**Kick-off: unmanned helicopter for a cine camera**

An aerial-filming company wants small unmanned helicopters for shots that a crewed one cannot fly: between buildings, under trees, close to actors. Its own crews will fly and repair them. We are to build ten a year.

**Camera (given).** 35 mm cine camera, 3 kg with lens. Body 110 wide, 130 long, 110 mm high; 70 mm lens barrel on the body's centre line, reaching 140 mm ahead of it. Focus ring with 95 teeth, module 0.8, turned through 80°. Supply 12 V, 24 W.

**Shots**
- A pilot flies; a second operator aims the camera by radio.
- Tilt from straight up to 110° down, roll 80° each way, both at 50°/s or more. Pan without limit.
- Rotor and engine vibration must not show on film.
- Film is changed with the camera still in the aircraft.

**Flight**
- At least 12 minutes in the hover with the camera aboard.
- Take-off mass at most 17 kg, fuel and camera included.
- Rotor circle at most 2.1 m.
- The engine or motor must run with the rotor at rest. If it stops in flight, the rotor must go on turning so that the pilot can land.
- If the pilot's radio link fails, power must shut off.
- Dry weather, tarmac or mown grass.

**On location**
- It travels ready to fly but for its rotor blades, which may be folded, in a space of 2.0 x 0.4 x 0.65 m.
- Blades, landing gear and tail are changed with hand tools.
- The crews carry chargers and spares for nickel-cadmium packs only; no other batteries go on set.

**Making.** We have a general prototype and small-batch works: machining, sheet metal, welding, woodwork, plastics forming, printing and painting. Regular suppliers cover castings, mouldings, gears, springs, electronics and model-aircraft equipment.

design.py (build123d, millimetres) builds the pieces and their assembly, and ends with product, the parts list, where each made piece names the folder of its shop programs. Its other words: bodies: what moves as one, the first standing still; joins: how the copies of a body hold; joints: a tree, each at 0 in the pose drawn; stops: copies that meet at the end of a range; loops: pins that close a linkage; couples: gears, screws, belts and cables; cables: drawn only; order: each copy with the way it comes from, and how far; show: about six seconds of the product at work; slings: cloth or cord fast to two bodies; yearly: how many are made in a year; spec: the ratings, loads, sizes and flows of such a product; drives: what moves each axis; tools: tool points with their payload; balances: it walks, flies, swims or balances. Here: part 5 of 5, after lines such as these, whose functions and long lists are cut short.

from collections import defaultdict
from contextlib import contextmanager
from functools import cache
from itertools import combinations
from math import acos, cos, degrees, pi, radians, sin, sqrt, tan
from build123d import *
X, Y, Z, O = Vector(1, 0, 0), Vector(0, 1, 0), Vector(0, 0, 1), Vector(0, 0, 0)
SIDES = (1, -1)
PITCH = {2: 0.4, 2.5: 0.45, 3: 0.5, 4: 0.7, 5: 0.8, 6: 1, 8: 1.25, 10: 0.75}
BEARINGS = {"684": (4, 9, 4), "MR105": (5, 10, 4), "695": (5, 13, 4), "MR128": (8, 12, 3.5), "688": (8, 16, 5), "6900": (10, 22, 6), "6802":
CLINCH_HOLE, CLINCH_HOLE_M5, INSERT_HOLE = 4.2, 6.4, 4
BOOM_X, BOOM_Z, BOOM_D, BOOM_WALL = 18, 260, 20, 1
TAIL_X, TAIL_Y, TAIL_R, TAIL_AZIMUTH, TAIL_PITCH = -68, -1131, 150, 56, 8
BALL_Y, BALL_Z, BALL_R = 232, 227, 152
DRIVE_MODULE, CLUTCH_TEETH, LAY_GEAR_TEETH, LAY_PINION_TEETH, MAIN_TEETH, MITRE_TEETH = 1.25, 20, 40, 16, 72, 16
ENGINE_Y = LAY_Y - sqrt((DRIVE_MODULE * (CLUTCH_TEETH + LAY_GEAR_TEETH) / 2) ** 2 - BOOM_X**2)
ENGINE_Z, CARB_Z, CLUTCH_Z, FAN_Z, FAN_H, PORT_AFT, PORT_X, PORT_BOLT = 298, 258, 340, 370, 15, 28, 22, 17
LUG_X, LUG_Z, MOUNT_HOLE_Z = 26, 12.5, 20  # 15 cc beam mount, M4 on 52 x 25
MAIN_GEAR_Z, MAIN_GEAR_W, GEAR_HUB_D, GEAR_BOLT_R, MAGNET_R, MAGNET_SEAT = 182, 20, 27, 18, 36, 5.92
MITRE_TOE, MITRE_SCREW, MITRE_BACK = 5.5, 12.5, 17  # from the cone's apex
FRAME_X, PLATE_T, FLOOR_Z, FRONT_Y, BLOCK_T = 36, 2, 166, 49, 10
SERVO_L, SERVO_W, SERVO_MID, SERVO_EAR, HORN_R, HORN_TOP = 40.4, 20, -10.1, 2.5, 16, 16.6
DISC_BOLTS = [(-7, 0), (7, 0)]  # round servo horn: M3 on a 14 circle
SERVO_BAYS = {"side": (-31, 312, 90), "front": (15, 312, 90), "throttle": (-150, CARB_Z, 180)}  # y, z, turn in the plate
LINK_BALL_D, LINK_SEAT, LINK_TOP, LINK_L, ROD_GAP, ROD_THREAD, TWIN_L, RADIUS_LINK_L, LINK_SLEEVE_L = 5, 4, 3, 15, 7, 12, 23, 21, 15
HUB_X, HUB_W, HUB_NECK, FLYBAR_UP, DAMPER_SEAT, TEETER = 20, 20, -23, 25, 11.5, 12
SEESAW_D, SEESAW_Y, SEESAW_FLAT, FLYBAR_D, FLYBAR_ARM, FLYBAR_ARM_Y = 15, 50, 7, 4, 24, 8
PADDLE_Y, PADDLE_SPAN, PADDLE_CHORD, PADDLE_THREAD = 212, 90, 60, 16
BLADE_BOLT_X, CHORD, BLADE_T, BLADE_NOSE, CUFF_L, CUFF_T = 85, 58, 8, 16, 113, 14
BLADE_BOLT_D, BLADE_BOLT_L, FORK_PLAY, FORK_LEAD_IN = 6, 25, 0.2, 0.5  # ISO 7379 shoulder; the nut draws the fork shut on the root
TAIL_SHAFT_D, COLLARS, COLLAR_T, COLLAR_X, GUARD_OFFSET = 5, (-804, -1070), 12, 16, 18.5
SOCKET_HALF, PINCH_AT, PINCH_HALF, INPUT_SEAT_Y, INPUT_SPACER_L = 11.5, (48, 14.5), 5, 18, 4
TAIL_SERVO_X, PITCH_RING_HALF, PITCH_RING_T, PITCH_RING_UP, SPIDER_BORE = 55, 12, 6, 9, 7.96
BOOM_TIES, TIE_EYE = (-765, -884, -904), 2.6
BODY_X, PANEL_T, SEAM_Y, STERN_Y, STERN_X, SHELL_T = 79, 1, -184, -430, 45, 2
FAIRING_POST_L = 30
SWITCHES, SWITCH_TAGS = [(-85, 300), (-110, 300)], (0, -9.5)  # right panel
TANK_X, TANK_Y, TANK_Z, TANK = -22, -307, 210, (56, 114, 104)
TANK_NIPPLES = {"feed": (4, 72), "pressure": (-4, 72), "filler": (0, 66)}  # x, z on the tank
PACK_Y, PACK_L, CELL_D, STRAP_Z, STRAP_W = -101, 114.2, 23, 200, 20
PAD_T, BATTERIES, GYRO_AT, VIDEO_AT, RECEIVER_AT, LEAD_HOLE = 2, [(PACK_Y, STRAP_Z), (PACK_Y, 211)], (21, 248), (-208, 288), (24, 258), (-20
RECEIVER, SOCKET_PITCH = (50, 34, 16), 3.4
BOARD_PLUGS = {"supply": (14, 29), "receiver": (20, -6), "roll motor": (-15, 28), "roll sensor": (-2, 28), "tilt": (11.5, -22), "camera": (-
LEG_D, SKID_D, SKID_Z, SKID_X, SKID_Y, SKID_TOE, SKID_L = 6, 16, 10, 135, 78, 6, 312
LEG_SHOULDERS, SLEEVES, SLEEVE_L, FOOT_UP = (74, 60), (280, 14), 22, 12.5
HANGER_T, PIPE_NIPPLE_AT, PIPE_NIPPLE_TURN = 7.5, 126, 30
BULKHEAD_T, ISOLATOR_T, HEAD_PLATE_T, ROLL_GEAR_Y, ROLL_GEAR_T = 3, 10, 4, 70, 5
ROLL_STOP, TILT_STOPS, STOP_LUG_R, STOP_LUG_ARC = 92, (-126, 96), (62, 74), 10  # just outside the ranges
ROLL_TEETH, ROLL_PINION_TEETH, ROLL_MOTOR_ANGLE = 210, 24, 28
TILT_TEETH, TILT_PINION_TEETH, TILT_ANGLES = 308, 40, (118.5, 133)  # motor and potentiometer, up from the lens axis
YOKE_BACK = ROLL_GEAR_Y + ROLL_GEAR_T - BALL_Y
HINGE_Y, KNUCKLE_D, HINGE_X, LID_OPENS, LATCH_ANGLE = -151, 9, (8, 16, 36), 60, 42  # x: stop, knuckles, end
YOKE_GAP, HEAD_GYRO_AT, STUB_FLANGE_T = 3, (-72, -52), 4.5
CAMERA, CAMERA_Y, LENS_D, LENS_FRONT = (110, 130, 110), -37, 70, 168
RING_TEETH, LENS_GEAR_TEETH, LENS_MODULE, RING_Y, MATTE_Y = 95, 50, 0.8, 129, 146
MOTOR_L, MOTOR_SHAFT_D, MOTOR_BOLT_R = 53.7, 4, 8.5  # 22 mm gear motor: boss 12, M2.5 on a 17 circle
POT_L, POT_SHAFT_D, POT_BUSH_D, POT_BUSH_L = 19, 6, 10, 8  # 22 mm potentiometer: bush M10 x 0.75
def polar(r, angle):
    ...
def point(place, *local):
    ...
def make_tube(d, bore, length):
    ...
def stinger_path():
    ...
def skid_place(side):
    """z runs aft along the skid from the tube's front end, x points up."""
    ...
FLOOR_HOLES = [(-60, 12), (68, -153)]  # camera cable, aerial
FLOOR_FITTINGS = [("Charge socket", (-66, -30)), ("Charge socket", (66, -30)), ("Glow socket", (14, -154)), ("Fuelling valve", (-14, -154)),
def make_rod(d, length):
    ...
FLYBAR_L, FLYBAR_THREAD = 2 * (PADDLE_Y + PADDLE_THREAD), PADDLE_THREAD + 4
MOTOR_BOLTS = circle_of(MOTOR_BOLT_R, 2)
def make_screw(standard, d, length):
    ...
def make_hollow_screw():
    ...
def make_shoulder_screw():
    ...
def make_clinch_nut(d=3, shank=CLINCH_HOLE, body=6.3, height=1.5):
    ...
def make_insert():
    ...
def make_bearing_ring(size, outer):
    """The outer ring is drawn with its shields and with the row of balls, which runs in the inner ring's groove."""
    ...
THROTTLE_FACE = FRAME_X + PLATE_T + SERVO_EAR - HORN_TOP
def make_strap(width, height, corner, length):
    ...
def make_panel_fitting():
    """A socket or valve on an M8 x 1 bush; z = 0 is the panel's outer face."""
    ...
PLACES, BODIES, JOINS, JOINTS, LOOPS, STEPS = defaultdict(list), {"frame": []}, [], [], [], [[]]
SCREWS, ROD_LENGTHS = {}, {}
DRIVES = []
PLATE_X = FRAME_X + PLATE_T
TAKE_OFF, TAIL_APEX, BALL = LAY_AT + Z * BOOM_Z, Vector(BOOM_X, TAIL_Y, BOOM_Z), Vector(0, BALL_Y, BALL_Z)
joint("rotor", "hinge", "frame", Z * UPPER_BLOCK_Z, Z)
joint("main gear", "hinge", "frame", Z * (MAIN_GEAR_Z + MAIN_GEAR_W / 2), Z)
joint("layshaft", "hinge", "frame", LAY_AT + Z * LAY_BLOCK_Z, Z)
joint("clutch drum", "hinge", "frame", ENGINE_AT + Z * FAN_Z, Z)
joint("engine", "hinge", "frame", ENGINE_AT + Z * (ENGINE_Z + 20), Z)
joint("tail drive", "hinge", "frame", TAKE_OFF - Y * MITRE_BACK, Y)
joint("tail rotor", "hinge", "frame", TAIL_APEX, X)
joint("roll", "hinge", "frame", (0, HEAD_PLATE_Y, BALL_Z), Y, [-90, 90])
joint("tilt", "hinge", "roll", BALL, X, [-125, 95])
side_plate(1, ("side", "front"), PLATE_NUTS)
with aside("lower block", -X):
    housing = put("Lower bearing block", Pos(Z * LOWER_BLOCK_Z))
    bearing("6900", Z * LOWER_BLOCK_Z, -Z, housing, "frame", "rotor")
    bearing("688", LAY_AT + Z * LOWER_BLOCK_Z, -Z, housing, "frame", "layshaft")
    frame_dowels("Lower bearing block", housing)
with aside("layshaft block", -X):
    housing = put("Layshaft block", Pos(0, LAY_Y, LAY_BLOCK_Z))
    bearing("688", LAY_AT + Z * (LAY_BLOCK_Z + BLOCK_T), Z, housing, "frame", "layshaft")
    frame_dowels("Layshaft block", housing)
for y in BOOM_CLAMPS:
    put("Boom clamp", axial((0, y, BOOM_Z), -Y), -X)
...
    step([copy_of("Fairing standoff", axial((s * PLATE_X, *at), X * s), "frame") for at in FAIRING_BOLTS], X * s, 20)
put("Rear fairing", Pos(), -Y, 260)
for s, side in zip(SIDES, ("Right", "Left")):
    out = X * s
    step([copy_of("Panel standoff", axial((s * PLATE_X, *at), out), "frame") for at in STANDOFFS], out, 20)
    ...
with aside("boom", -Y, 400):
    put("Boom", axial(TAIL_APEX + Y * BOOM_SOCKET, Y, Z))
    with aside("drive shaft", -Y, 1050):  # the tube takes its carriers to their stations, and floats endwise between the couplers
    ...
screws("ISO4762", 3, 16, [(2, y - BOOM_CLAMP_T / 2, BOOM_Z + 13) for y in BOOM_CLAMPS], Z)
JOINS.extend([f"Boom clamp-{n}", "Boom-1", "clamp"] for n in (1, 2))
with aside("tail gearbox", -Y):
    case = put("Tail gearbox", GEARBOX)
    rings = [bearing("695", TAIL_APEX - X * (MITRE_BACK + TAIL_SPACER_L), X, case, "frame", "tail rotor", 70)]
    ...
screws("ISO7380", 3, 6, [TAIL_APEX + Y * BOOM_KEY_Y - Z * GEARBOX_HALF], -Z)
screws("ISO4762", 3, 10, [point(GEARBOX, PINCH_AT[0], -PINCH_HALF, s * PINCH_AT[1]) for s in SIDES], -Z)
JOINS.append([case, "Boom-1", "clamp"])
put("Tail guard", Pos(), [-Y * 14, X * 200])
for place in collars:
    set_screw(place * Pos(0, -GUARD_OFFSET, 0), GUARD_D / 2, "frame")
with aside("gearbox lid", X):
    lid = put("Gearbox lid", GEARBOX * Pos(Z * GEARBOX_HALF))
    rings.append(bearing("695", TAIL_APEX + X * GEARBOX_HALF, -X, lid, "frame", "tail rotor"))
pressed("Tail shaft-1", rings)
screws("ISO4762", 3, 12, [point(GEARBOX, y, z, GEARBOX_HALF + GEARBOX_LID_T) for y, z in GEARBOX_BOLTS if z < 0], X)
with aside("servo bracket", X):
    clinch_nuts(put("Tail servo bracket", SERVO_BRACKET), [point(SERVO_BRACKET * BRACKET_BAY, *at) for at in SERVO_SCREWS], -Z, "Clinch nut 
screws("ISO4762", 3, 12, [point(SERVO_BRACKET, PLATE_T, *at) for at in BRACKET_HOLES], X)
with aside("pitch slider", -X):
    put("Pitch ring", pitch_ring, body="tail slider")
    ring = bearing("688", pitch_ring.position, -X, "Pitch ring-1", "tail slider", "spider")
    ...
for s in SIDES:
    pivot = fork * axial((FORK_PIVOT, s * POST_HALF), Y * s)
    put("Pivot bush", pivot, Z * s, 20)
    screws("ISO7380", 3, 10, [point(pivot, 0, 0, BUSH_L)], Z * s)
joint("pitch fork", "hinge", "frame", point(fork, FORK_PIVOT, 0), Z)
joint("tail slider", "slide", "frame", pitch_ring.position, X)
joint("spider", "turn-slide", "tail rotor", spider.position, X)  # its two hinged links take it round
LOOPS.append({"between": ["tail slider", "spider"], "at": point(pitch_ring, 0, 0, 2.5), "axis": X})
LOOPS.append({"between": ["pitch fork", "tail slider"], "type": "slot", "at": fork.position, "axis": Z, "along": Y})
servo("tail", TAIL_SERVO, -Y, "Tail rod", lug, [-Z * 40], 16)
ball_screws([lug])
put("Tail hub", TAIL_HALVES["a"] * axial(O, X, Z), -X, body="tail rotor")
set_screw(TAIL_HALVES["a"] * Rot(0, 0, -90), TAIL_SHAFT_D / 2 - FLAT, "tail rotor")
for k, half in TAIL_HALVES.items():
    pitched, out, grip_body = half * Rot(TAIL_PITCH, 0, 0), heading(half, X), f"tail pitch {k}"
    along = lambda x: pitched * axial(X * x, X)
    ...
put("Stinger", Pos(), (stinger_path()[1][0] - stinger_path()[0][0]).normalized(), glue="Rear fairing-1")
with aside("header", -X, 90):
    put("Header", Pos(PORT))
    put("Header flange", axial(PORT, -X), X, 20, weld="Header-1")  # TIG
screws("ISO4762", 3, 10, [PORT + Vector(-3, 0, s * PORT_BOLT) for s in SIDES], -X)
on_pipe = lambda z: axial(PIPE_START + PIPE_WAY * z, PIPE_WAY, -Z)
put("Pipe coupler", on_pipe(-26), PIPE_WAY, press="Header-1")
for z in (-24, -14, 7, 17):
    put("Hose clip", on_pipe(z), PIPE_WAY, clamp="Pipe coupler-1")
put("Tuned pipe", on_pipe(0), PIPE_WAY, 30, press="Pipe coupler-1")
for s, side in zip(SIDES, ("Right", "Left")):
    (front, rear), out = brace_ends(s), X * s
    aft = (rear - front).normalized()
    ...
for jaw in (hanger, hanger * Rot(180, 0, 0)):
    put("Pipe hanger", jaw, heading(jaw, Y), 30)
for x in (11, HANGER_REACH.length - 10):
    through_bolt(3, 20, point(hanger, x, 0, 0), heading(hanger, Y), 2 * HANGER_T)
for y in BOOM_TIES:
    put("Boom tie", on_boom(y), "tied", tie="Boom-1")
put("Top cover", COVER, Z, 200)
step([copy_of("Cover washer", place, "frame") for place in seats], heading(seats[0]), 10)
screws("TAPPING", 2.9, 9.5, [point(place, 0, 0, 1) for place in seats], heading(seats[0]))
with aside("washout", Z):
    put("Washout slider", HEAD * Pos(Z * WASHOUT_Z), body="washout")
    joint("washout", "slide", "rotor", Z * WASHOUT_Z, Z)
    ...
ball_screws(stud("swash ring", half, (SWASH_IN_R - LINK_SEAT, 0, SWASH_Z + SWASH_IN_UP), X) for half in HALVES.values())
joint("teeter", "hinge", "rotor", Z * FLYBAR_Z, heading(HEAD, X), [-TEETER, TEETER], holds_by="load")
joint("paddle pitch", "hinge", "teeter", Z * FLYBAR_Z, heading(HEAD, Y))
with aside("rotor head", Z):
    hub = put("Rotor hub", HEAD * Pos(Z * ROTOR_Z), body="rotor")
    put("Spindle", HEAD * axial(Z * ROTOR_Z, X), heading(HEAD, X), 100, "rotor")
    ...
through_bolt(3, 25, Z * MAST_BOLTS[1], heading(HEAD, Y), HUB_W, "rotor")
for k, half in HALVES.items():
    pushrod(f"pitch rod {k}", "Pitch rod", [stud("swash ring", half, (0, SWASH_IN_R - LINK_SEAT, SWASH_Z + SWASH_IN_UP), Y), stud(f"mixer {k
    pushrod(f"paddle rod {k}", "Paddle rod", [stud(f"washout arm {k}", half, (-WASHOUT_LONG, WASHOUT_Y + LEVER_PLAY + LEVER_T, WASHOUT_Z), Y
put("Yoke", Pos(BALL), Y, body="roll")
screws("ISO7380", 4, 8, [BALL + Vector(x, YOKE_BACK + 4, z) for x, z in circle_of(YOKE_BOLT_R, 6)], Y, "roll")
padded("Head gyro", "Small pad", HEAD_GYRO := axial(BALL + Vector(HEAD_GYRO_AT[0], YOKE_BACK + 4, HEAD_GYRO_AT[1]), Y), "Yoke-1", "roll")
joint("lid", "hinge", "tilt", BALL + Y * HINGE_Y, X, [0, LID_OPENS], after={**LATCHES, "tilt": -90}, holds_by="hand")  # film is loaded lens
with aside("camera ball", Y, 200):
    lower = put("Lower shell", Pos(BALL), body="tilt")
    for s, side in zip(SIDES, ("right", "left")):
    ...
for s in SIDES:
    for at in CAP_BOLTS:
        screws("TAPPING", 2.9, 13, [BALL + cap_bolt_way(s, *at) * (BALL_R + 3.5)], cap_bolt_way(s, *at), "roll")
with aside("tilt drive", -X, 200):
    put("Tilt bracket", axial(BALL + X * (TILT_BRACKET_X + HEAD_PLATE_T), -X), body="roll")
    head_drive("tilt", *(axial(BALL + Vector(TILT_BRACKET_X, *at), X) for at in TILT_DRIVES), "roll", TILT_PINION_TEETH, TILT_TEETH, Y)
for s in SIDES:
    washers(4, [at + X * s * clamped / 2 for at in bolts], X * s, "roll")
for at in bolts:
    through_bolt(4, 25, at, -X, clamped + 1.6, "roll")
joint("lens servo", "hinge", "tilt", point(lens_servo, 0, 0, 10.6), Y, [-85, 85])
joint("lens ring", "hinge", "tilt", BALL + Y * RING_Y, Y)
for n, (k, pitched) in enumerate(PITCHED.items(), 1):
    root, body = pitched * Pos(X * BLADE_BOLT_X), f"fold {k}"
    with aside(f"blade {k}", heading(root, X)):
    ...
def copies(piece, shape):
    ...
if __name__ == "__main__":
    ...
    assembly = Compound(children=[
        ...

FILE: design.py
        *copies("Clinch nut M5", make_clinch_nut(5, CLINCH_HOLE_M5, 8.7, 2)),  # Clinch nut M5
        *copies("Latch insert", make_insert()),  # Latch insert
        *copies("Washer M2.5", make_tube(6, 2.7, 0.5)),  # Washer M2.5
        *copies("Washer M3", make_tube(7, 3.2, 0.5)),  # Washer M3
        *copies("Washer M4", make_tube(9, 4.3, 0.8)),  # Washer M4
        *copies("Washer M6", make_tube(12, 6.4, 1.6)),  # Washer M6
        *copies("Washer M10", make_tube(20, 10.5, 2)),  # Washer M10
        *copies("Root pin", make_rod(4, CUFF_T)),  # Root pin
        *copies("Charge socket", make_panel_fitting()),  # Charge socket
        *copies("Glow socket", make_panel_fitting()),  # Glow socket
        *copies("Fuelling valve", make_panel_fitting()),  # Fuelling valve
        *copies("Tail thrust race", make_tube(9.95, 5.2, 3)),  # Tail thrust race
        *copies("Tail thrust washer", make_tube(9.7, 5, 1)),  # Tail thrust washer
        *copies("Tail shim", make_tube(7, 5.1, 0.5)),  # Tail shim
        *copies("Input shim", make_tube(7, 5.1, INPUT_SEAT_Y - MITRE_BACK)),  # Input shim
        *copies("Cable bush", make_tube(9.9, 7, 23)),  # Cable bush
        *copies("Battery strap", make_strap(PLATE_T + PAD_T + CELL_D, PACK_L, 1, STRAP_W)),  # Battery strap
        *copies("Hollow screw", make_hollow_screw()),  # Hollow screw
        *copies("Blade bolt", make_shoulder_screw()),  # Blade bolt
        *copies("Bearing 684 outer", make_bearing_ring("684", outer=True)),  # Bearing 684 outer
        *copies("Bearing 684 inner", make_bearing_ring("684", outer=False)),  # Bearing 684 inner
        *copies("Bearing MR105 outer", make_bearing_ring("MR105", outer=True)),  # Bearing MR105 outer
        *copies("Bearing MR105 inner", make_bearing_ring("MR105", outer=False)),  # Bearing MR105 inner
        *copies("Bearing 695 outer", make_bearing_ring("695", outer=True)),  # Bearing 695 outer
        *copies("Bearing 695 inner", make_bearing_ring("695", outer=False)),  # Bearing 695 inner
        *copies("Bearing MR128 outer", make_bearing_ring("MR128", outer=True)),  # Bearing MR128 outer
        *copies("Bearing MR128 inner", make_bearing_ring("MR128", outer=False)),  # Bearing MR128 inner
        *copies("Bearing 688 outer", make_bearing_ring("688", outer=True)),  # Bearing 688 outer
        *copies("Bearing 688 inner", make_bearing_ring("688", outer=False)),  # Bearing 688 inner
        *copies("Bearing 6900 outer", make_bearing_ring("6900", outer=True)),  # Bearing 6900 outer
        *copies("Bearing 6900 inner", make_bearing_ring("6900", outer=False)),  # Bearing 6900 inner
        *copies("Bearing 6802 outer", make_bearing_ring("6802", outer=True)),  # Bearing 6802 outer
        *copies("Bearing 6802 inner", make_bearing_ring("6802", outer=False)),  # Bearing 6802 inner
        *copies("Bearing 6804 outer", make_bearing_ring("6804", outer=True)),  # Bearing 6804 outer
        *copies("Bearing 6804 inner", make_bearing_ring("6804", outer=False)),  # Bearing 6804 inner
        *copies("Bearing 6805 outer", make_bearing_ring("6805", outer=True)),  # Bearing 6805 outer
        *copies("Bearing 6805 inner", make_bearing_ring("6805", outer=False)),  # Bearing 6805 inner
        *copies("Button screw M3x10", make_screw("ISO7380", 3, 10)),  # Button screw M3x10
        *copies("Button screw M3x12", make_screw("ISO7380", 3, 12)),  # Button screw M3x12
        *copies("Button screw M3x16", make_screw("ISO7380", 3, 16)),  # Button screw M3x16
        *copies("Button screw M3x30", make_screw("ISO7380", 3, 30)),  # Button screw M3x30
        *copies("Button screw M3x6", make_screw("ISO7380", 3, 6)),  # Button screw M3x6
        *copies("Button screw M3x8", make_screw("ISO7380", 3, 8)),  # Button screw M3x8
        *copies("Button screw M4x12", make_screw("ISO7380", 4, 12)),  # Button screw M4x12
        *copies("Button screw M4x8", make_screw("ISO7380", 4, 8)),  # Button screw M4x8
        *copies("Button screw M5x30", make_screw("ISO7380", 5, 30)),  # Button screw M5x30
        *copies("Cap screw M2.5x10", make_screw("ISO4762", 2.5, 10)),  # Cap screw M2.5x10
        *copies("Cap screw M2x10", make_screw("ISO4762", 2, 10)),  # Cap screw M2x10
        *copies("Cap screw M2x12", make_screw("ISO4762", 2, 12)),  # Cap screw M2x12
        *copies("Cap screw M2x20", make_screw("ISO4762", 2, 20)),  # Cap screw M2x20
        *copies("Cap screw M3x10", make_screw("ISO4762", 3, 10)),  # Cap screw M3x10
        *copies("Cap screw M3x12", make_screw("ISO4762", 3, 12)),  # Cap screw M3x12
        *copies("Cap screw M3x14", make_screw("ISO4762", 3, 14)),  # Cap screw M3x14
        *copies("Cap screw M3x16", make_screw("ISO4762", 3, 16)),  # Cap screw M3x16
        *copies("Cap screw M3x20", make_screw("ISO4762", 3, 20)),  # Cap screw M3x20
        *copies("Cap screw M3x25", make_screw("ISO4762", 3, 25)),  # Cap screw M3x25
        *copies("Cap screw M3x45", make_screw("ISO4762", 3, 45)),  # Cap screw M3x45
        *copies("Cap screw M3x8", make_screw("ISO4762", 3, 8)),  # Cap screw M3x8
        *copies("Cap screw M4x16", make_screw("ISO4762", 4, 16)),  # Cap screw M4x16
        *copies("Cap screw M4x25", make_screw("ISO4762", 4, 25)),  # Cap screw M4x25
        *copies("Cap screw M5x10", make_screw("ISO4762", 5, 10)),  # Cap screw M5x10
        *copies("Countersunk screw M2.5x8", make_screw("ISO10642", 2.5, 8)),  # Countersunk screw M2.5x8
        *copies("Countersunk screw M3x6", make_screw("ISO10642", 3, 6)),  # Countersunk screw M3x6
        *copies("Countersunk screw M3x8", make_screw("ISO10642", 3, 8)),  # Countersunk screw M3x8
        *copies("Set screw M2.5x4", make_screw("ISO4026", 2.5, 4)),  # Set screw M2.5x4
        *copies("Set screw M3x4", make_screw("ISO4026", 3, 4)),  # Set screw M3x4
        *copies("Tapping screw 2.9x13", make_screw("TAPPING", 2.9, 13)),  # Tapping screw 2.9x13
        *copies("Tapping screw 2.9x19", make_screw("TAPPING", 2.9, 19)),  # Tapping screw 2.9x19
        *copies("Tapping screw 2.9x9.5", make_screw("TAPPING", 2.9, 9.5)),  # Tapping screw 2.9x9.5
    ])


# ---------------------------------------------------------------- parts list

ALU, ALU_HARD, SHEET, NYLON, ACETAL = "aluminium 6061-T6", "aluminium 7075-T6", "aluminium 5052-H32", "PA12", "acetal (POM)"
ALLOY, STAINLESS, WIRE, SPRING_WIRE, BRASS = "alloy steel 42CrMo4", "stainless steel 303", "stainless steel 304", "stainless spring steel 301", "brass C360"
WHITE, RED, BLACK, CRIMSON, BRIGHT = "#e9e9e2 paint", "#c01a2e paint", "black anodised", "#b01c30 anodised", "aluminium"
DARK, DYED, FOAM, STEEL, OILED = "#45465a plastic", "black plastic", "#2a2a2c foam", "stainless steel", "blackened steel"
ENGINE = "two-stroke glow-plug motor 15 cc, 2 kW at 13000 rpm, rear carburettor"
SERVO = "helicopter servo 40 x 20, ball-raced, 6 V 2 A, 1 N m"
GEAR_MOTOR = "instrument gear motor, 22 across, 84:1, 12 V 0.45 A, 90 rpm, 0.25 N m"
POTENTIOMETER = "five-turn potentiometer 22 mm, 10 k, bush M10 x 0.75, shaft 6"
FREEWHEEL = "one-way roller clutch HFL1426 on its flanged sleeve, bore 10, 17 N m"
CINE_CAMERA = "35 mm cine camera with lens and video tap, 12 V 24 W"


def made(name, material, finish):
    return {name: {"folder": name.lower().replace(" ", "_"), "material": material, "finish": finish}}


def thread(d, start, run, male=False, pitch=None):
    return {"male": male, "d": d, "pitch": pitch or PITCH[d], "from": Vector(start), "to": Vector(start) + run}


def bought(name, material, finish, grams, *threads, **more):
    return {"bought": name, "material": material, "finish": finish, "grams": grams, **({"threads": threads} if threads else {}), **more}


MINIATURE_BEARINGS = {"MR105": bought("ball bearing MR105ZZ, 5 x 10 x 4", "steel", STEEL, 0.6), "MR128": bought("ball bearing MR128ZZ, 8 x 12 x 3.5", "steel", STEEL, 0.5)}
PIECES = {
    **made("Side plate", ALU, BLACK),
    **made("Floor", ALU, WHITE),
    **made("Cross member", ALU, BRIGHT),
    **made("Lower bearing block", ALU, BRIGHT),
    **made("Layshaft block", ALU, BLACK),
    **made("Upper bearing block", ALU, BLACK),
    **made("Stub block", ALU, BRIGHT),
    **made("Stub spacer", ALU, BRIGHT),
    **made("Mitre case", NYLON, DARK),
    **made("Mitre case lid", NYLON, DARK),
    **made("Boom clamp", ALU, BRIGHT),
    **made("Engine mount", ALU, BRIGHT),
    **made("Swash guide", ALU, BLACK),
    **made("Guide bush", BRASS, "brass"),
    **made("Tank tray", SHEET, BRIGHT),
    **made("Head board", "FR4", "green plastic"),
    **made("Clutch", ALLOY, OILED),
    **made("Clutch drum", ALLOY, OILED),
    **made("Clutch pinion", ALLOY, OILED),
    **made("Drum spacer", BRASS, "brass"),
    **made("Fan", ALU, BLACK),
    **made("Starter cone", ALLOY, OILED),
    **made("Fan shroud", NYLON, DARK),
    **made("Lay gear", ACETAL, DYED),
    **made("Lay pinion", ALLOY, OILED),
    **made("Layshaft", ALLOY, OILED),
    **made("Mast", ALLOY, OILED),
    **made("Main gear", ACETAL, "white plastic"),
    **made("Gear hub", ALU_HARD, BRIGHT),
    **made("Mast collar", ALU, BLACK),
    **made("Coupler", STAINLESS, STEEL),
    **made("Stub shaft", STAINLESS, STEEL),
    **made("Drive shaft", ALU, BRIGHT),
    **made("Input shaft", STAINLESS, STEEL),
    **made("Tail shaft", STAINLESS, STEEL),
    **made("Swash outer ring", ALU, BLACK),
    **made("Swash inner ring", ALU, CRIMSON),
    **made("Washout slider", BRASS, "brass"),
    **made("Washout arm", ALU, CRIMSON),
    **made("Mixer", ALU, BLACK),
    **made("Pivot bush", BRASS, "brass"),
    **made("Rotor hub", ALU, BLACK),
    **made("Spindle", ALLOY, OILED),
    **made("Grip spacer", BRASS, "brass"),
    **made("Blade grip", ALU_HARD, BLACK),
    **made("Pitch arm", ALU, BLACK),
    **made("Seesaw", ALU, CRIMSON),
    **made("Flybar", SPRING_WIRE, STEEL),
    **made("Flybar arm", ALU, CRIMSON),
    **made("Paddle", ACETAL, DARK),
    **made("Main blade", "ash", WHITE),
    **made("Nose weight", BRASS, "brass"),
    **made("Root plate", ALU, BLACK),
    **made("Blade cuff", NYLON, DARK),
    **made("Blade bush", BRASS, "brass"),
    **made("Throttle rod", WIRE, STEEL),
    **made("Front servo rod", WIRE, STEEL),
    **made("Side servo rod", WIRE, STEEL),
    **made("Pitch rod", WIRE, STEEL),
    **made("Paddle rod", WIRE, STEEL),
    **made("Tail rod", WIRE, STEEL),
    **made("Boom", ALU, WHITE),
    **made("Shaft carrier", ALU, BRIGHT),
    **made("Boom collar", ALU, BLACK),
    **made("Right brace", ALU, WHITE),
    **made("Left brace", ALU, WHITE),
    **made("Brace spacer", ALU, BLACK),
    **made("Brace gusset", ALU, BRIGHT),
    **made("Tail guard", ALU, WHITE),
    **made("Stinger", "spring steel", WHITE),
    **made("Tail gearbox", ALU, BLACK),
    **made("Gearbox lid", ALU, BLACK),
    **made("Tail spacer", BRASS, "brass"),
    **made("Input spacer", ALU, BRIGHT),
    **made("Tail servo bracket", SHEET, BLACK),
    **made("Tail hub", ALLOY, OILED),
    **made("Tail grip", ALU_HARD, BLACK),
    **made("Pitch sleeve", BRASS, "brass"),
    **made("Pitch spider", ALU_HARD, BLACK),
    **made("Pitch ring", ALU, CRIMSON),
    **made("Pitch fork", ALU_HARD, BLACK),
    **made("Header", WIRE, "blackened steel"),
    **made("Header flange", WIRE, "blackened steel"),
    **made("Pipe hanger", ALU, BLACK),
    **made("Top cover", "ABS", WHITE),
    **made("Rear fairing", NYLON, WHITE),
    **made("Right panel", SHEET, WHITE),
    **made("Left panel", SHEET, WHITE),
    **made("Right cheek", NYLON, WHITE),
    **made("Left cheek", NYLON, WHITE),
    **made("Rear leg", "spring steel", OILED),
    **made("Front leg", "spring steel", OILED),
    **made("Leg clamp", ALU, BLACK),
    **made("Skid", ALU, BLACK),
    **made("Skid sleeve", NYLON, "#6c6e76 plastic"),
    **made("Skid tip", NYLON, DYED),
    **made("Skid plug", NYLON, DYED),
    **made("Bulkhead", ALU, WHITE),
    **made("Head plate", ALU, WHITE),
    **made("Roll housing", ALU, BRIGHT),
    **made("Roll spindle", STAINLESS, STEEL),
    **made("Roll spacer", ALU, BRIGHT),
    **made("Roll end washer", STAINLESS, STEEL),
    **made("Roll gear", ALU, BLACK),
    **made("Roll pinion", BRASS, "brass"),
    **made("Tilt pinion", ALU, BRIGHT),
    **made("Roll sensor pinion", BRASS, "brass"),
    **made("Tilt sensor pinion", ALU, BRIGHT),
    **made("Tilt bracket", ALU, BLACK),
    **made("Yoke", NYLON, RED),
    **made("Side cap", NYLON, RED),
    **made("Lower shell", NYLON, RED),
    **made("Upper shell", NYLON, RED),
    **made("Tilt stub", ALU_HARD, BRIGHT),
    **made("Outer liner", "foam", FOAM),
    **made("Inner liner", "foam", FOAM),
    **made("Matte box", NYLON, DYED),
    **made("Lens gear", ALU, BLACK),
    "Engine": bought(ENGINE, "aluminium", "aluminium", 590, *(thread(3, (-PORT_X, -PORT_AFT, s * PORT_BOLT), X * 9) for s in SIDES)),
    "Crankshaft": bought(ENGINE, "steel", STEEL, 60, thread(8, Z * (FAN_Z + FAN_H - ENGINE_Z), Z * 11, male=True)),
    "Throttle lever": bought(ENGINE, "steel", STEEL, 6, thread(2, (HORN_R, 0, THROTTLE_FACE), Z * 3)),
    "Clutch lining": bought("clutch lining strip 1.3 x 7.5", "cork", "#7a5a3c plastic", 2),
    "Freewheel": bought(FREEWHEEL, "steel", STEEL, 20),
    "Freewheel sleeve": bought(FREEWHEEL, "steel", STEEL, 26),
    "Mitre gear": bought("steel mitre gear, module 1, 16 teeth, bore 5", "steel", STEEL, 9, thread(3, (2.5, 0, MITRE_SCREW), X * 3.5)),
    "Layshaft mitre gear": bought("steel mitre gear, module 1, 16 teeth, bore 8", "steel", STEEL, 10, thread(3, (4, 0, MITRE_SCREW), X * 3.5)),
    "Tail blade": bought("carbon tail rotor blade 110, root 5 with brass bush 3, 11000 rpm", "carbon fibre", RED, 7.5),
    "Tuned pipe": bought("tuned exhaust pipe for 15 cc, 45 x 575", "aluminium", "aluminium", 160),
    "Pipe coupler": bought("high-temperature silicone exhaust hose 22 x 28 x 50, 300 C", "silicone", "#77705f rubber", 14),
    "Hose clip": bought("stainless hose clip 28, 5 wide", "steel", OILED, 4),
    "Tank": bought("clunk fuel tank 0.6 l with filter, full", "HDPE", "#6b4f66 plastic", 570),
    "Tank strap": bought("hook-and-loop strap 16 x 400", "fabric", "black fabric", 5, flexible=True),
    "Servo case": bought(SERVO, "PA6-GF30", DYED, 54),
    "Servo grommet": bought("servo mounting grommet 3.2 x 4.4 x 7, 5 long free, sold with the servo", "rubber NBR", "black rubber", 0.1),
    "Servo eyelet": bought("flanged servo eyelet 2.6 x 3.2 x 5, sold with the servo", "brass", "brass", 0.25),
    "Servo horn": bought(SERVO, "aluminium", "aluminium", 3, thread(2, (HORN_R, 0, HORN_TOP), -Z * 3)),
    "Servo disc": bought(SERVO, "aluminium", "aluminium", 3.5, *(thread(3, (*at, HORN_TOP), -Z * 3) for at in DISC_BOLTS)),
    "Ball link": bought("swivel ball link M2", "PA6-GF30", DYED, 0.3, thread(2, X * LINK_L, -X * 8.8)),
    "Link ball": bought("swivel ball link M2", "steel", STEEL, 0.4),
    "Twin link": bought("double swivel ball link, 23 centres", "PA6-GF30", DYED, 0.3),
    "Twin link ball": bought("double swivel ball link, 23 centres", "steel", STEEL, 0.4),
    "Radius link": bought("washout link with swivel ball, 21 centres", "PA6-GF30", DYED, 0.7),
    "Radius link ball": bought("washout link with swivel ball, 21 centres", "steel", STEEL, 0.4),
    "Link sleeve": bought("brass spacer sleeve 2.1 x 3 x 15", "brass", "brass", 0.5),
    "Tail link": bought("hinged tail pitch link with swivel ball, 20 centres", "PA6-GF30", DYED, 0.5),
    "Tail link ball": bought("hinged tail pitch link with swivel ball, 20 centres", "steel", STEEL, 0.4),
    "Tail link sleeve": bought("brass spacer sleeve 2.1 x 3 x 8", "brass", "brass", 0.25),
    "Brace end": bought("swivel rod end M3 with 6 mm spigot", "aluminium", BLACK, 3),

    "Brace end ball": bought("swivel rod end M3 with 6 mm spigot", "steel", STEEL, 1.2),
    "Swash bearing race": bought("spherical plain bearing GE10, 10 x 19 x 9", "steel", STEEL, 5),
    "Swash bearing ball": bought("spherical plain bearing GE10, 10 x 19 x 9", "steel", STEEL, 7),
    "Thrust race": bought("thrust ball bearing F8-16M, 8 x 16 x 5", "steel", STEEL, 2.6),
    "Thrust washer": bought("thrust ball bearing F8-16M, 8 x 16 x 5", "steel", STEEL, 1.5),
    "Damper ring": {"bought": "ORING 8x2"},
    "Carrier ring": {"bought": "ORING 15x1.5"},
    "Mount bush": bought("necked vibration mount bush 18 x 11.5 free, oil-proof neoprene 30 Shore A, a pair 60 N/mm along and 30 across", "rubber CR", "black rubber", 2.8),
    "Mount sleeve": bought("steel spacer sleeve 5.2 x 7 x 23", "steel", STEEL, 3.1),
    "Mount washer": bought("large or penny washer ISO7093 M5, 15 x 1, zinc steel", "steel", STEEL, 1.2),
    "Spindle shim": bought("shim ring 8 x 11 x 1", "steel", STEEL, 0.3),
    "Flybar shim": bought("shim ring 4 x 5.6 x 0.5", "steel", STEEL, 0.05),
    "Spindle washer": {"bought": "ISO7089 M5"},
    "Magnet": {"bought": "MAGNET 6x3"},
    "Cross pin": {"bought": "ISO2338 3x16"},
    "Lay gear pin": {"bought": "ISO2338 3x24"},
    "Frame dowel": {"bought": "ISO2338 3x10"},
    "Stop pin": {"bought": "ISO2338 3x8"},
    "Fork pin": {"bought": "ISO2338 3x8"},
    "Drive pin": bought("steel roll pin 3 x 12", "spring steel", OILED, 0.4),
    "Circlip": bought("shaft circlip DIN 471 15 x 1, groove 14.3 x 1.1", "spring steel", OILED, 0.72, flexible=True),
    "Swash pin": {"bought": "ISO2338 3x16"},
    "Washout pin": {"bought": "ISO2338 2x30"},
    "Hinge pin": {"bought": "ISO2338 3x20"},
    "Gear motor": bought(GEAR_MOTOR, "steel", "black paint", 85, *(thread(2.5, at, -Z * 4.6) for at in MOTOR_BOLTS)),
    "Gear motor shaft": bought(GEAR_MOTOR, "steel", STEEL, 2),
    "Potentiometer": bought(POTENTIOMETER, "PA6-GF30", DYED, 20, thread(POT_BUSH_D, Z * HEAD_PLATE_T, -Z * POT_BUSH_L, male=True)),
    "Potentiometer shaft": bought(POTENTIOMETER, "steel", STEEL, 3.5),
    "Potentiometer nut": bought("bush nut M10 x 0.75, 12 across flats", "brass", "brass", 0.8, thread(POT_BUSH_D, O, Z * 2)),
    "Tilt belt": bought("open toothed belt, module 1, 6 wide, steel cords", "TPU", "#7d6a3e plastic", 16, flexible=True),
    "Camera": bought(CINE_CAMERA, "aluminium", "black paint", 2920),
    "Front glass": bought(CINE_CAMERA, "glass", "#1b2a3a plastic", 40),
    "Lens ring": bought(CINE_CAMERA, "aluminium", "black paint", 40),
    "Camera strap": bought("hook-and-loop strap 50 x 600", "fabric", "black fabric", 20, flexible=True),
    "Flight battery": bought("NiCd battery pack 6 V 2.4 Ah, 5 sub-C cells, with 15 A fuse", "steel", "yellow plastic", 300),
    "Camera battery": bought("NiCd battery pack 12 V 2.4 Ah, 10 sub-C cells, with 7.5 A fuse", "steel", "blue plastic", 600),
    "Receiver": bought("8-channel PCM receiver with failsafe, 4.8 to 6 V", "ABS", DYED, 40),
    "Flight receiver": bought("PCM receiver with failsafe and 20 A servo power bus, XT30 inlet, a 3 A self-resetting fuse for each output, 6 V", "ABS", DYED, 50),
    "Gyro": bought("tail gyro with rotor speed governor, 6 V", "ABS", "grey plastic", 35),
    "Head gyro": bought("two-axis rate gyro 5 V, analogue, 100 deg/s", "ABS", "grey plastic", 15),
    "Video transmitter": bought("video transmitter 12 V 3 W", "aluminium", "aluminium", 70),
    "Video aerial": bought("whip aerial 80 mm with coaxial lead, M8 x 1 bush", "brass", DYED, 9, thread(8, O, -Z * 8, male=True, pitch=1)),
    "Speed sensor": bought("Hall speed sensor 5 V, potted", "ABS", DYED, 3),
    "Long pad": bought("self-adhesive foam pad 88 x 36 x 2", "foam", FOAM, 1),
    "Small pad": bought("self-adhesive foam pad 30 x 30 x 2", "foam", FOAM, 0.3),
    "Switch": bought("toggle switch M12, on-off, DPST, 10 A a pole", "steel", STEEL, 30, thread(12, O, Z * 11, male=True, pitch=1)),
    "Switch nut": bought("bush nut M12 x 1, 14 across flats", "brass", STEEL, 1, thread(12, O, Z * 2, pitch=1)),
    "Cover washer": bought("rubber washer 3 x 7 x 1", "rubber", "black rubber", 0.05),
    "Grommet": bought("rubber grommet 7 x 11 x 2", "rubber", "black rubber", 0.6, flexible=True),
    "Boom tie": bought("cable tie 8 wide", "PA6", DYED, 1, flexible=True),
    "Panel standoff": bought("hexagon standoff M3 x 40, male and female", "aluminium", "aluminium", 2.7, thread(3, O, -Z * 6, male=True), thread(3, Z * 40, -Z * 10)),
    "Fairing standoff": bought("hexagon standoff M3 x 30, male and female", "steel", STEEL, 6, thread(3, O, -Z * 6, male=True), thread(3, Z * FAIRING_POST_L, -Z * 10)),
    "Board standoff": bought("hexagon standoff M3 x 8, male and female", "brass", "brass", 1.4, thread(3, O, -Z * 6, male=True), thread(3, Z * 8, -Z * 7)),
    "Lock nut M3": {"bought": "ISO10511 M3"},
    "Lock nut M5": {"bought": "ISO7040 M5"},
    "Lock nut M4": {"bought": "ISO10511 M4"},
    "Jam nut M2": {"bought": "ISO4032 M2"},
    "Jam nut M4": {"bought": "ISO4035 M4"},
    "Panel nut": {"bought": "ISO4035 M8x1"},
    "Clinch nut": {"bought": "CLINCH M3"},
    "Clinch nut M2.5": {"bought": "CLINCH M2.5"},
    "Clinch nut M5": {"bought": "CLINCH M5"},
    "Latch insert": {"bought": "INSERT M3x4"},
    "Washer M2.5": {"bought": "ISO7089 M2.5"},
    "Washer M3": {"bought": "ISO7089 M3"},
    "Washer M4": {"bought": "ISO7089 M4"},
    "Washer M6": {"bought": "ISO7089 M6"},
    "Washer M10": {"bought": "ISO7089 M10"},
    "Root pin": {"bought": "ISO2338 4x14"},
    "Charge socket": {"bought": "JACK 5.5x2.1"},
    "Glow socket": bought("remote glow plug socket 5 A, M8 x 1 bush", "brass", "brass", 4, thread(8, O, -Z * 8, male=True, pitch=1)),
    "Fuelling valve": bought("self-closing fuelling valve for glow fuel, M8 x 1 bush", "brass", "brass", 4, thread(8, O, -Z * 8, male=True, pitch=1)),
    "Tail thrust race": bought("thrust ball bearing F5-10M, 5 x 10 x 4", "steel", STEEL, 0.9),
    "Tail thrust washer": bought("thrust ball bearing F5-10M, 5 x 10 x 4", "steel", STEEL, 0.4),
    "Tail shim": bought("shim ring 5 x 7 x 0.5", "steel", STEEL, 0.07),
    "Input shim": bought("shim ring 5 x 7 x 1", "steel", STEEL, 0.14),
    "Cable bush": bought("nylon cable bush 7 x 10 x 23", "PA6", DYED, 0.9),
    "Battery strap": bought("hook-and-loop strap 20 x 350", "fabric", "black fabric", 5, flexible=True),
    "Hollow screw": bought("hollow socket cap screw M6 x 12, bore 3, ends radiused", "steel", STEEL, 4.5, thread(6, O, -Z * 12, male=True)),
    "Blade bolt": bought("shoulder screw ISO 7379 6 x 25, M5, class 12.9", "steel", OILED, 9, thread(5, -Z * BLADE_BOLT_L, -Z * 9.5, male=True)),
    **{f"Bearing {size} {ring}": MINIATURE_BEARINGS.get(size, {"bought": f"BEARING {size}"}) for size in BEARINGS for ring in ("outer", "inner")},
    **{name: {"bought": standard} for name, standard in SCREWS.items()},
}
PIECES["Flybar"]["threads"] = [thread(FLYBAR_D, Z * z, Z * FLYBAR_THREAD, male=True) for z in (0, FLYBAR_L - FLYBAR_THREAD)]
PIECES["Paddle"]["threads"] = [thread(FLYBAR_D, O, X * (PADDLE_THREAD + 2))]




def laid(*corners, body="frame"):
    """A stretch of cable that is tied down, rounded at its corners."""
    corners = [Vector(c) for c in corners]
    ways = [b - a for a, b in zip(corners, corners[1:])]
    run = [(corners[0], ways[0])]
    for corner, way_in, way_out in zip(corners[1:], ways, ways[1:]):
        reach = min(0.47 * way_in.length, 0.47 * way_out.length, 25)
        run += [(corner - way_in.normalized() * reach, way_in), (corner + way_out.normalized() * reach, way_out)]
    return [[body, at, way.normalized()] for at, way in run + [(corners[-1], ways[-1])]]


def cable(d, finish, *stretches):
    return {"d": d, "finish": finish, "through": sum(stretches, [])}


def to_receiver(side, socket, outward=0):
    x, y, z = side * (BODY_X + PAD_T + RECEIVER[2] / 2 + outward), LEAD_HOLE[0] - outward, RECEIVER_AT[1] + (socket - 3.5) * SOCKET_PITCH
    return [(side * 66, y, z), (x, y, z), (x, RECEIVER_AT[0] - 20, z)]


def from_aerial(side):
    """A receiver's aerial leaves its case beside the sockets."""
    x, z = side * (BODY_X + RECEIVER[2]), RECEIVER_AT[1] - 12
    return [(x, RECEIVER_AT[0] - RECEIVER[0] / 2, z), (x, LEAD_HOLE[0] - 4, z), (side * 74, LEAD_HOLE[0] - 4, z)]


def at_switch(k, tag, run):
    """Along the tags of both poles."""
    (y, z), x = SWITCHES[k], BODY_X - PANEL_T - 29
    return [(x, y + SIDES[k] * along, z + SWITCH_TAGS[tag]) for along in (-7, run)]


def at_gyro(socket):
    return [(PLATE_X + PAD_T + 10, GYRO_AT[0] - y, GYRO_AT[1] + socket * SOCKET_PITCH) for y in (10, 29 - 2 * socket)]


def from_servo(bay, side):
    y, z, _ = SERVO_BAYS[bay]
    return [(side * 61, y, z + 10), (side * 61, y, z + 21), (side * 72, y, z + 21), (side * 72, y, 284)]


def at_plug(name, rise=14):
    return [point(BOARD_PLACE, *BOARD_PLUGS[name], z) for z in (2, 2 + rise)]


def behind_drive(place, length):
    return [point(place, -7.2, 0, -length - z) for z in (22, 4)]


def from_tank(nipple, run):
    x, z = TANK_NIPPLES[nipple]
    return [(TANK_X + x, TANK_Y + TANK[1] / 2 + 14 + y, TANK_Z + z) for y in (0, run)]


def from_floor(k, beside=0, rise=20):
    x, y = FLOOR_FITTINGS[k][1]
    return [(x + beside, y, FLOOR_Z + 11 + z) for z in (0, rise)]


def along_boom():
    x, run = BOOM_X + BOOM_D / 2 + TIE_EYE, []
    for y in COLLARS:
        run += [(x, y + 22, BOOM_Z), (x + 2, y + 6, BOOM_Z + 13), (x + 2, y - 8, BOOM_Z + 13), (x, y - 24, BOOM_Z)]
    return [(41, -252, 262), (x, -275, BOOM_Z), *run[:-2]]


RIBBON, POWER, SHEATH, HOSE = "#8a4a20 plastic", "red plastic", "black rubber", "#c8c0b0 rubber"
ROLL_MOTOR, TILT_MOTOR = (behind_drive(place, MOTOR_L) for place in PLACES["Gear motor"])
ROLL_POT, TILT_POT = (behind_drive(place, POT_L + POT_BUSH_L - HEAD_PLATE_T) for place in PLACES["Potentiometer"])
YOKE_WAY, SPLICE = BALL + Vector(-30, YOKE_BACK + 10, 0), Vector(0, 58, BALL_Z)
BY_BELT = BALL + Vector(-5.5, YOKE_BACK + 2.4, 0)  # between the ways of the belt and the hinge

# Flight rail, 6 V 10 A: flight battery, fuse 15 A > switch 1, both poles, 20 A > XT30 inlet and 20 A bus of the flight receiver, all on
#   1.5 mm2. Its fused outputs feed and command the three swashplate servos (2 A each) and, on two leads, the gyro's tail and throttle
#   channels. The gyro drives the tail servo; its governor reads the speed sensor and drives the throttle servo. Failsafe shuts the throttle.
# Camera rail, 12 V 4 A: camera battery > switch 2 (stops both head drives) > fuse on the head board > two 3.6 A bridges for the roll
#   and tilt motors (0.9 A stalled), the camera (2 A) and the video transmitter (0.25 A).
# Logic rail, 5 V 2 A: converter on the head board > the lens servo (1.7 A stalled at 5 V), and 0.1 A for the controller, the left
#   receiver, both potentiometers and the head gyro, whose roll and pitch rates steady the camera.
# Each pack has its own fuse, and a charge socket in the floor. The glow plug takes up to 4 A from a 1.2 V nickel-cadmium cell in the crew's kit, for starting only.
CABLES = [
    cable(2.6, POWER, laid((-52, -45, 216), (-52, -28, 216), (-52, -28, 257), (49, -28, 257), (49, -56, 259), *at_switch(0, 0, 29)[::-1])),
    cable(2.6, POWER, laid(*at_switch(0, 1, 17), (60, -62, 262), *to_receiver(1, 2.5, 2.5))),
    cable(2.6, SHEATH, laid((-56, -45, 216), (-56, -24, 216), (-56, -17.5, 254.6), *to_receiver(1, 2.5, -2.5)[1:])),
    cable(1.3, RIBBON, laid(*from_servo("side", 1), (72, -20, 270), *to_receiver(1, 7)[1:])),
    cable(1.3, RIBBON, laid(*from_servo("front", 1), (70, 0, 266.5), *to_receiver(1, 6))),
    cable(1.3, RIBBON, laid(*from_servo("side", -1), (-58, -20, 259.7), *to_receiver(1, 4)[1:])),
    cable(1.3, RIBBON, laid((-61, -160, CARB_Z), (-61, -172, CARB_Z), (-61, -172, 240), (-71, -40, 240), (-71, -22, 251), (42, -22, 251), *at_gyro(2)[::-1])),
    cable(1.3, RIBBON, laid(*at_gyro(1), (62, -7, 250), *to_receiver(1, 1))),
    cable(1.3, RIBBON, laid(*at_gyro(-1), (60, -11, 246), *to_receiver(1, 0))),
    cable(1.3, RIBBON, laid(*at_gyro(-2), (40, -20, 236), (-12, -28, 236), (-12, -28, 208), (0, 4 - MAGNET_R, 208))),
    cable(1.3, RIBBON, laid(*at_gyro(0), (44, -30, 248), (44, -42, 260), *along_boom(), (42, TAIL_Y + 48, 280), (TAIL_SERVO_X + 16, TAIL_Y + 56, 283), (TAIL_SERVO_X + 16, TAIL_Y - 6, 283), (TAIL_SERVO_X, TAIL_Y - 6, 283), (TAIL_SERVO_X, TAIL_Y + 6, 283))),
    cable(2, POWER, laid((49, -140, 254), *at_switch(1, 0, 30)[::-1])),
    cable(2, POWER, laid(*at_switch(1, 1, 19), (71, -129, 274), (71, -129, 237), (69, -31, 237), (30, -31, 242), (-66, -31, 242), (-64, -12, 270), (-64, -12, 288), *at_plug("supply", 16)[::-1])),
    cable(2, SHEATH, laid((52, -44, 238), (52, -27, 238), (-62, -27, 238), (-61, -9, 270), (-61, -9, 289), *at_plug("supply", 13)[::-1])),
    cable(2, RIBBON, laid(*at_plug("receiver", 21), *to_receiver(-1, 2))),
    cable(2, POWER, laid(*at_plug("roll motor", 22), (-70, -13, 290), (-70, -14, 316), *ROLL_MOTOR)),
    cable(2, RIBBON, laid(*at_plug("roll sensor", 16), (-62, -12, 247), (44, -12, 247), (44, -10, 330), *ROLL_POT)),
    cable(2, SHEATH, laid(*at_plug("video", 16), (-60, -14, 236), (-30, -14, 243), (67, -14, 243), (67, -120, 243), (60, -165, 286), (48, -168, VIDEO_AT[1] - 1.7), (48, VIDEO_AT[0] + 20, VIDEO_AT[1] - 1.7))),
    cable(4, SHEATH, laid(*at_plug("camera", 28), (-75, 14, 205), (*FLOOR_HOLES[0], 180), (*FLOOR_HOLES[0], 148), (-40, -55, 146), (-84, -59, 140), (-102, 24, 132), (-125, 60, 130)), laid(BALL - X * (BALL_R + 6), BALL - X * (BALL_R - 8), body="roll"), laid(BALL - X * 80, BALL - X * CAMERA[0] / 2, body="tilt")),
    cable(2.5, SHEATH, laid(*at_plug("tilt", 20), (-68, -16, 236), (-22, -16, 236), (-20, 13, BALL_Z), (0, 13, BALL_Z), (0, 48, BALL_Z)), laid(SPLICE - Y * 2, SPLICE, body="roll")),  # twists in the roll spindle
    cable(2.5, SHEATH, laid(SPLICE, BY_BELT, BY_BELT + Z * 42, *(YOKE_WAY + Vector(at) for at in ((16, -2, 62), (0, 0, 82), (0, 0, 104))), body="roll")),
    cable(1.5, RIBBON, laid(SPLICE, BY_BELT, BY_BELT + Z * HEAD_GYRO_AT[1], *(point(HEAD_GYRO, x, 0, z) for x, z in ((34, 1), (24, 7), (10, 7))), body="roll")),
    cable(2, POWER, laid(YOKE_WAY + Z * 104, YOKE_WAY + Z * 128, (-86, 118, 368), *TILT_MOTOR, body="roll")),
    cable(2, RIBBON, laid(YOKE_WAY + Z * 104, YOKE_WAY + Z * 126, (-56, 85, 354), *TILT_POT, body="roll")),
    cable(1.3, RIBBON, laid(point(lens_servo, 10, 0, -21), point(lens_servo, 32, 0, -21), BALL + Vector(-48, MATTE_Y - 6, 32), BALL + Vector(-29, MATTE_Y - 6, 19.5), body="tilt")),
    cable(1.5, POWER, laid(*from_floor(0, 2, 10.5), (-52, -32, 187.5), (-52, -44, 187.5))),
    cable(1.5, SHEATH, laid(*from_floor(0, -2, 11), (-55, -33, 188), (-55, -44.5, 188))),
    cable(1.5, POWER, laid(*from_floor(1, -2, 10.5), (52, -32, 187.5), (52, -44, 187.5))),
    cable(1.5, SHEATH, laid(*from_floor(1, 2, 11), (55, -33, 188), (55, -44.5, 188))),
    cable(2, POWER, laid(*from_floor(2, -2), (8, -178, 245), (8, -180, 277), (0, -196, ENGINE_Z), (0, ENGINE_Y - 86, ENGINE_Z))),
    cable(2, SHEATH, laid(*from_floor(2, 2), (30, -135, 235), (30, -125, 276), (LUG_X + 2.5, -108, ENGINE_Z - LUG_Z), (LUG_X + 2.5, ENGINE_Y - 10, ENGINE_Z - LUG_Z))),
    cable(0.8, SHEATH, laid(*from_aerial(1), (75, -30, 225), (72, -140, 190), (*FLOOR_HOLES[1], 180), (*FLOOR_HOLES[1], 154), (86, -169, 142), (155, -169, 42), (166, -175, 32), point(skid_place(1), 20, 0, SLEEVES[0] + 16), point(skid_place(1), 9, 0, SKID_L), (BOOM_X + 6.5, COLLARS[0] + COLLAR_T / 2, BOOM_Z - 15))),  # aerial
    cable(0.8, SHEATH, laid(*from_aerial(-1), (-72, -170, 232), (-60, -208, 229), (BOOM_X, -208, 229), (BOOM_X, -338, 229), stinger_path()[0][0])),  # to the whip aerial
    cable(2, SHEATH, laid((48, -220, VIDEO_AT[1] - 18), (48, -220, 224), (-50, -220, 224), (-68, -190, 200), *from_floor(4)[::-1])),  # to the video aerial
    cable(4.5, HOSE, laid(*from_tank("feed", 24), (-12, -190, 262), (0, -150, CARB_Z - 4), (0, ENGINE_Y - 15, CARB_Z - 4))),
    cable(4.5, HOSE, laid(*from_tank("filler", 59), (-16, -177, 222), *from_floor(3)[::-1])),
    cable(4.5, HOSE, laid(*from_tank("pressure", 29), (-26, -207, 311), (-24, -245, 320), (-16, -338, 322), (-53, -338, 322), (-53, -338, 245), point(on_pipe(PIPE_NIPPLE_AT), *polar(24, PIPE_NIPPLE_TURN)))),
]


def geared(follows, drive, ratio, wheel, driver):
    return {"follows": follows, "drive": drive, "ratio": ratio, "between": [wheel, driver]}


product = {
    "name": "Flying-Cam II camera helicopter",
    "yearly": 10,
    "pieces": PIECES,
    "bodies": BODIES,
    "joins": JOINS,
    "joints": JOINTS,
    "loops": LOOPS,
    "couples": [
        {**geared("main gear", "rotor", 1, "Freewheel-1", "Freewheel sleeve-1"), "friction": True},  # sprung rollers wedge under power; the rotor overruns in autorotation
        geared("layshaft", "main gear", -MAIN_TEETH / LAY_PINION_TEETH, "Lay pinion-1", "Main gear-1"),
        geared("clutch drum", "layshaft", -LAY_GEAR_TEETH / CLUTCH_TEETH, "Clutch pinion-1", "Lay gear-1"),
        {**geared("engine", "clutch drum", 1, "Clutch-1", "Clutch lining-1"), "friction": True},  # above 4200 rpm
        geared("tail drive", "layshaft", -1, "Mitre gear-1", "Layshaft mitre gear-1"),
        geared("tail rotor", "tail drive", 1, "Mitre gear-2", "Mitre gear-3"),
        geared("roll motor", "roll", -ROLL_TEETH / ROLL_PINION_TEETH, "Roll pinion-1", "Roll gear-1"),
        geared("roll sensor", "roll", -ROLL_TEETH / ROLL_PINION_TEETH, "Roll sensor pinion-1", "Roll gear-1"),
        geared("tilt motor", "tilt", -TILT_TEETH / TILT_PINION_TEETH, "Tilt pinion-1", "Tilt belt-1"),
        geared("tilt sensor", "tilt", -TILT_TEETH / TILT_PINION_TEETH, "Tilt sensor pinion-1", "Tilt belt-1"),
        geared("lens ring", "lens servo", -LENS_GEAR_TEETH / RING_TEETH, "Lens ring-1", "Lens gear-1"),
    ],
    "drives": [
        {"joint": "rotor", "by": ["Engine-1", "Crankshaft-1"], "rated": 10, "peak": 12.4, "speed": 8700},
        {"joint": "roll", "by": ["Gear motor-1", "Gear motor shaft-1"], "rated": 2, "peak": 4, "speed": 60},
        {"joint": "tilt", "by": ["Gear motor-2", "Gear motor shaft-2"], "rated": 1.7, "peak": 3.4, "speed": 70},
        {"joint": "lens servo", "by": [lens_case, "Servo disc-1"], "rated": 0.3, "peak": 0.8, "speed": 300},
        *DRIVES,
    ],
    "stops": [
        *({"joint": "lid", "at": at, "between": ["Upper shell-1", "Lower shell-1"]} for at in (0, LID_OPENS)),
        *({"joint": "teeter", "at": s * TEETER, "between": ["Seesaw-1", "Rotor hub-1"]} for s in SIDES),
        *({"joint": "roll", "at": s * ROLL_STOP, "between": [roll_dog, pin]} for s, pin in zip(SIDES, roll_stops)),
        *({"joint": "tilt", "at": at, "between": ["Lower shell-1", cap]} for at, cap in zip(TILT_STOPS, ("Side cap-2", "Side cap-1"))),
    ],
    "slings": [["Tilt belt-1", "tilt", "lid"]],
    "balances": True,
    "order": STEPS[0],
    "cables": CABLES,
    "tools": [{"on": "Camera-1", "at": BALL, "payload_kg": 3}],
    "show": [
        {"move": {"rotor": 120, "throttle servo": 30, "tail servo": 15, "left servo": 26, "right servo": -26, "front servo": -26, "tilt": -80}, "seconds": 1.5, "steady": True},
        {"move": {"rotor": 300, "tail servo": -15, "left servo": 12, "right servo": 12, "front servo": 0, "roll": 60, "tilt": -20, "lens servo": 70}, "seconds": 1.5, "steady": True},
        {"move": {"rotor": 510, "left servo": -26, "right servo": 26, "front servo": 26, "roll": -45, "tilt": 50, "lens servo": -70}, "seconds": 1.75, "steady": True},
        {"move": {"rotor": 720, "throttle servo": 0, "tail servo": 0, "left servo": 0, "right servo": 0, "front servo": 0, "roll": 0, "tilt": 0, "lens servo": 0}, "seconds": 1.75, "steady": True},
    ],
    "spec": {"grams": 14500},  # an estimate: 14 to 15 kg ready to fly, with camera and fuel
}
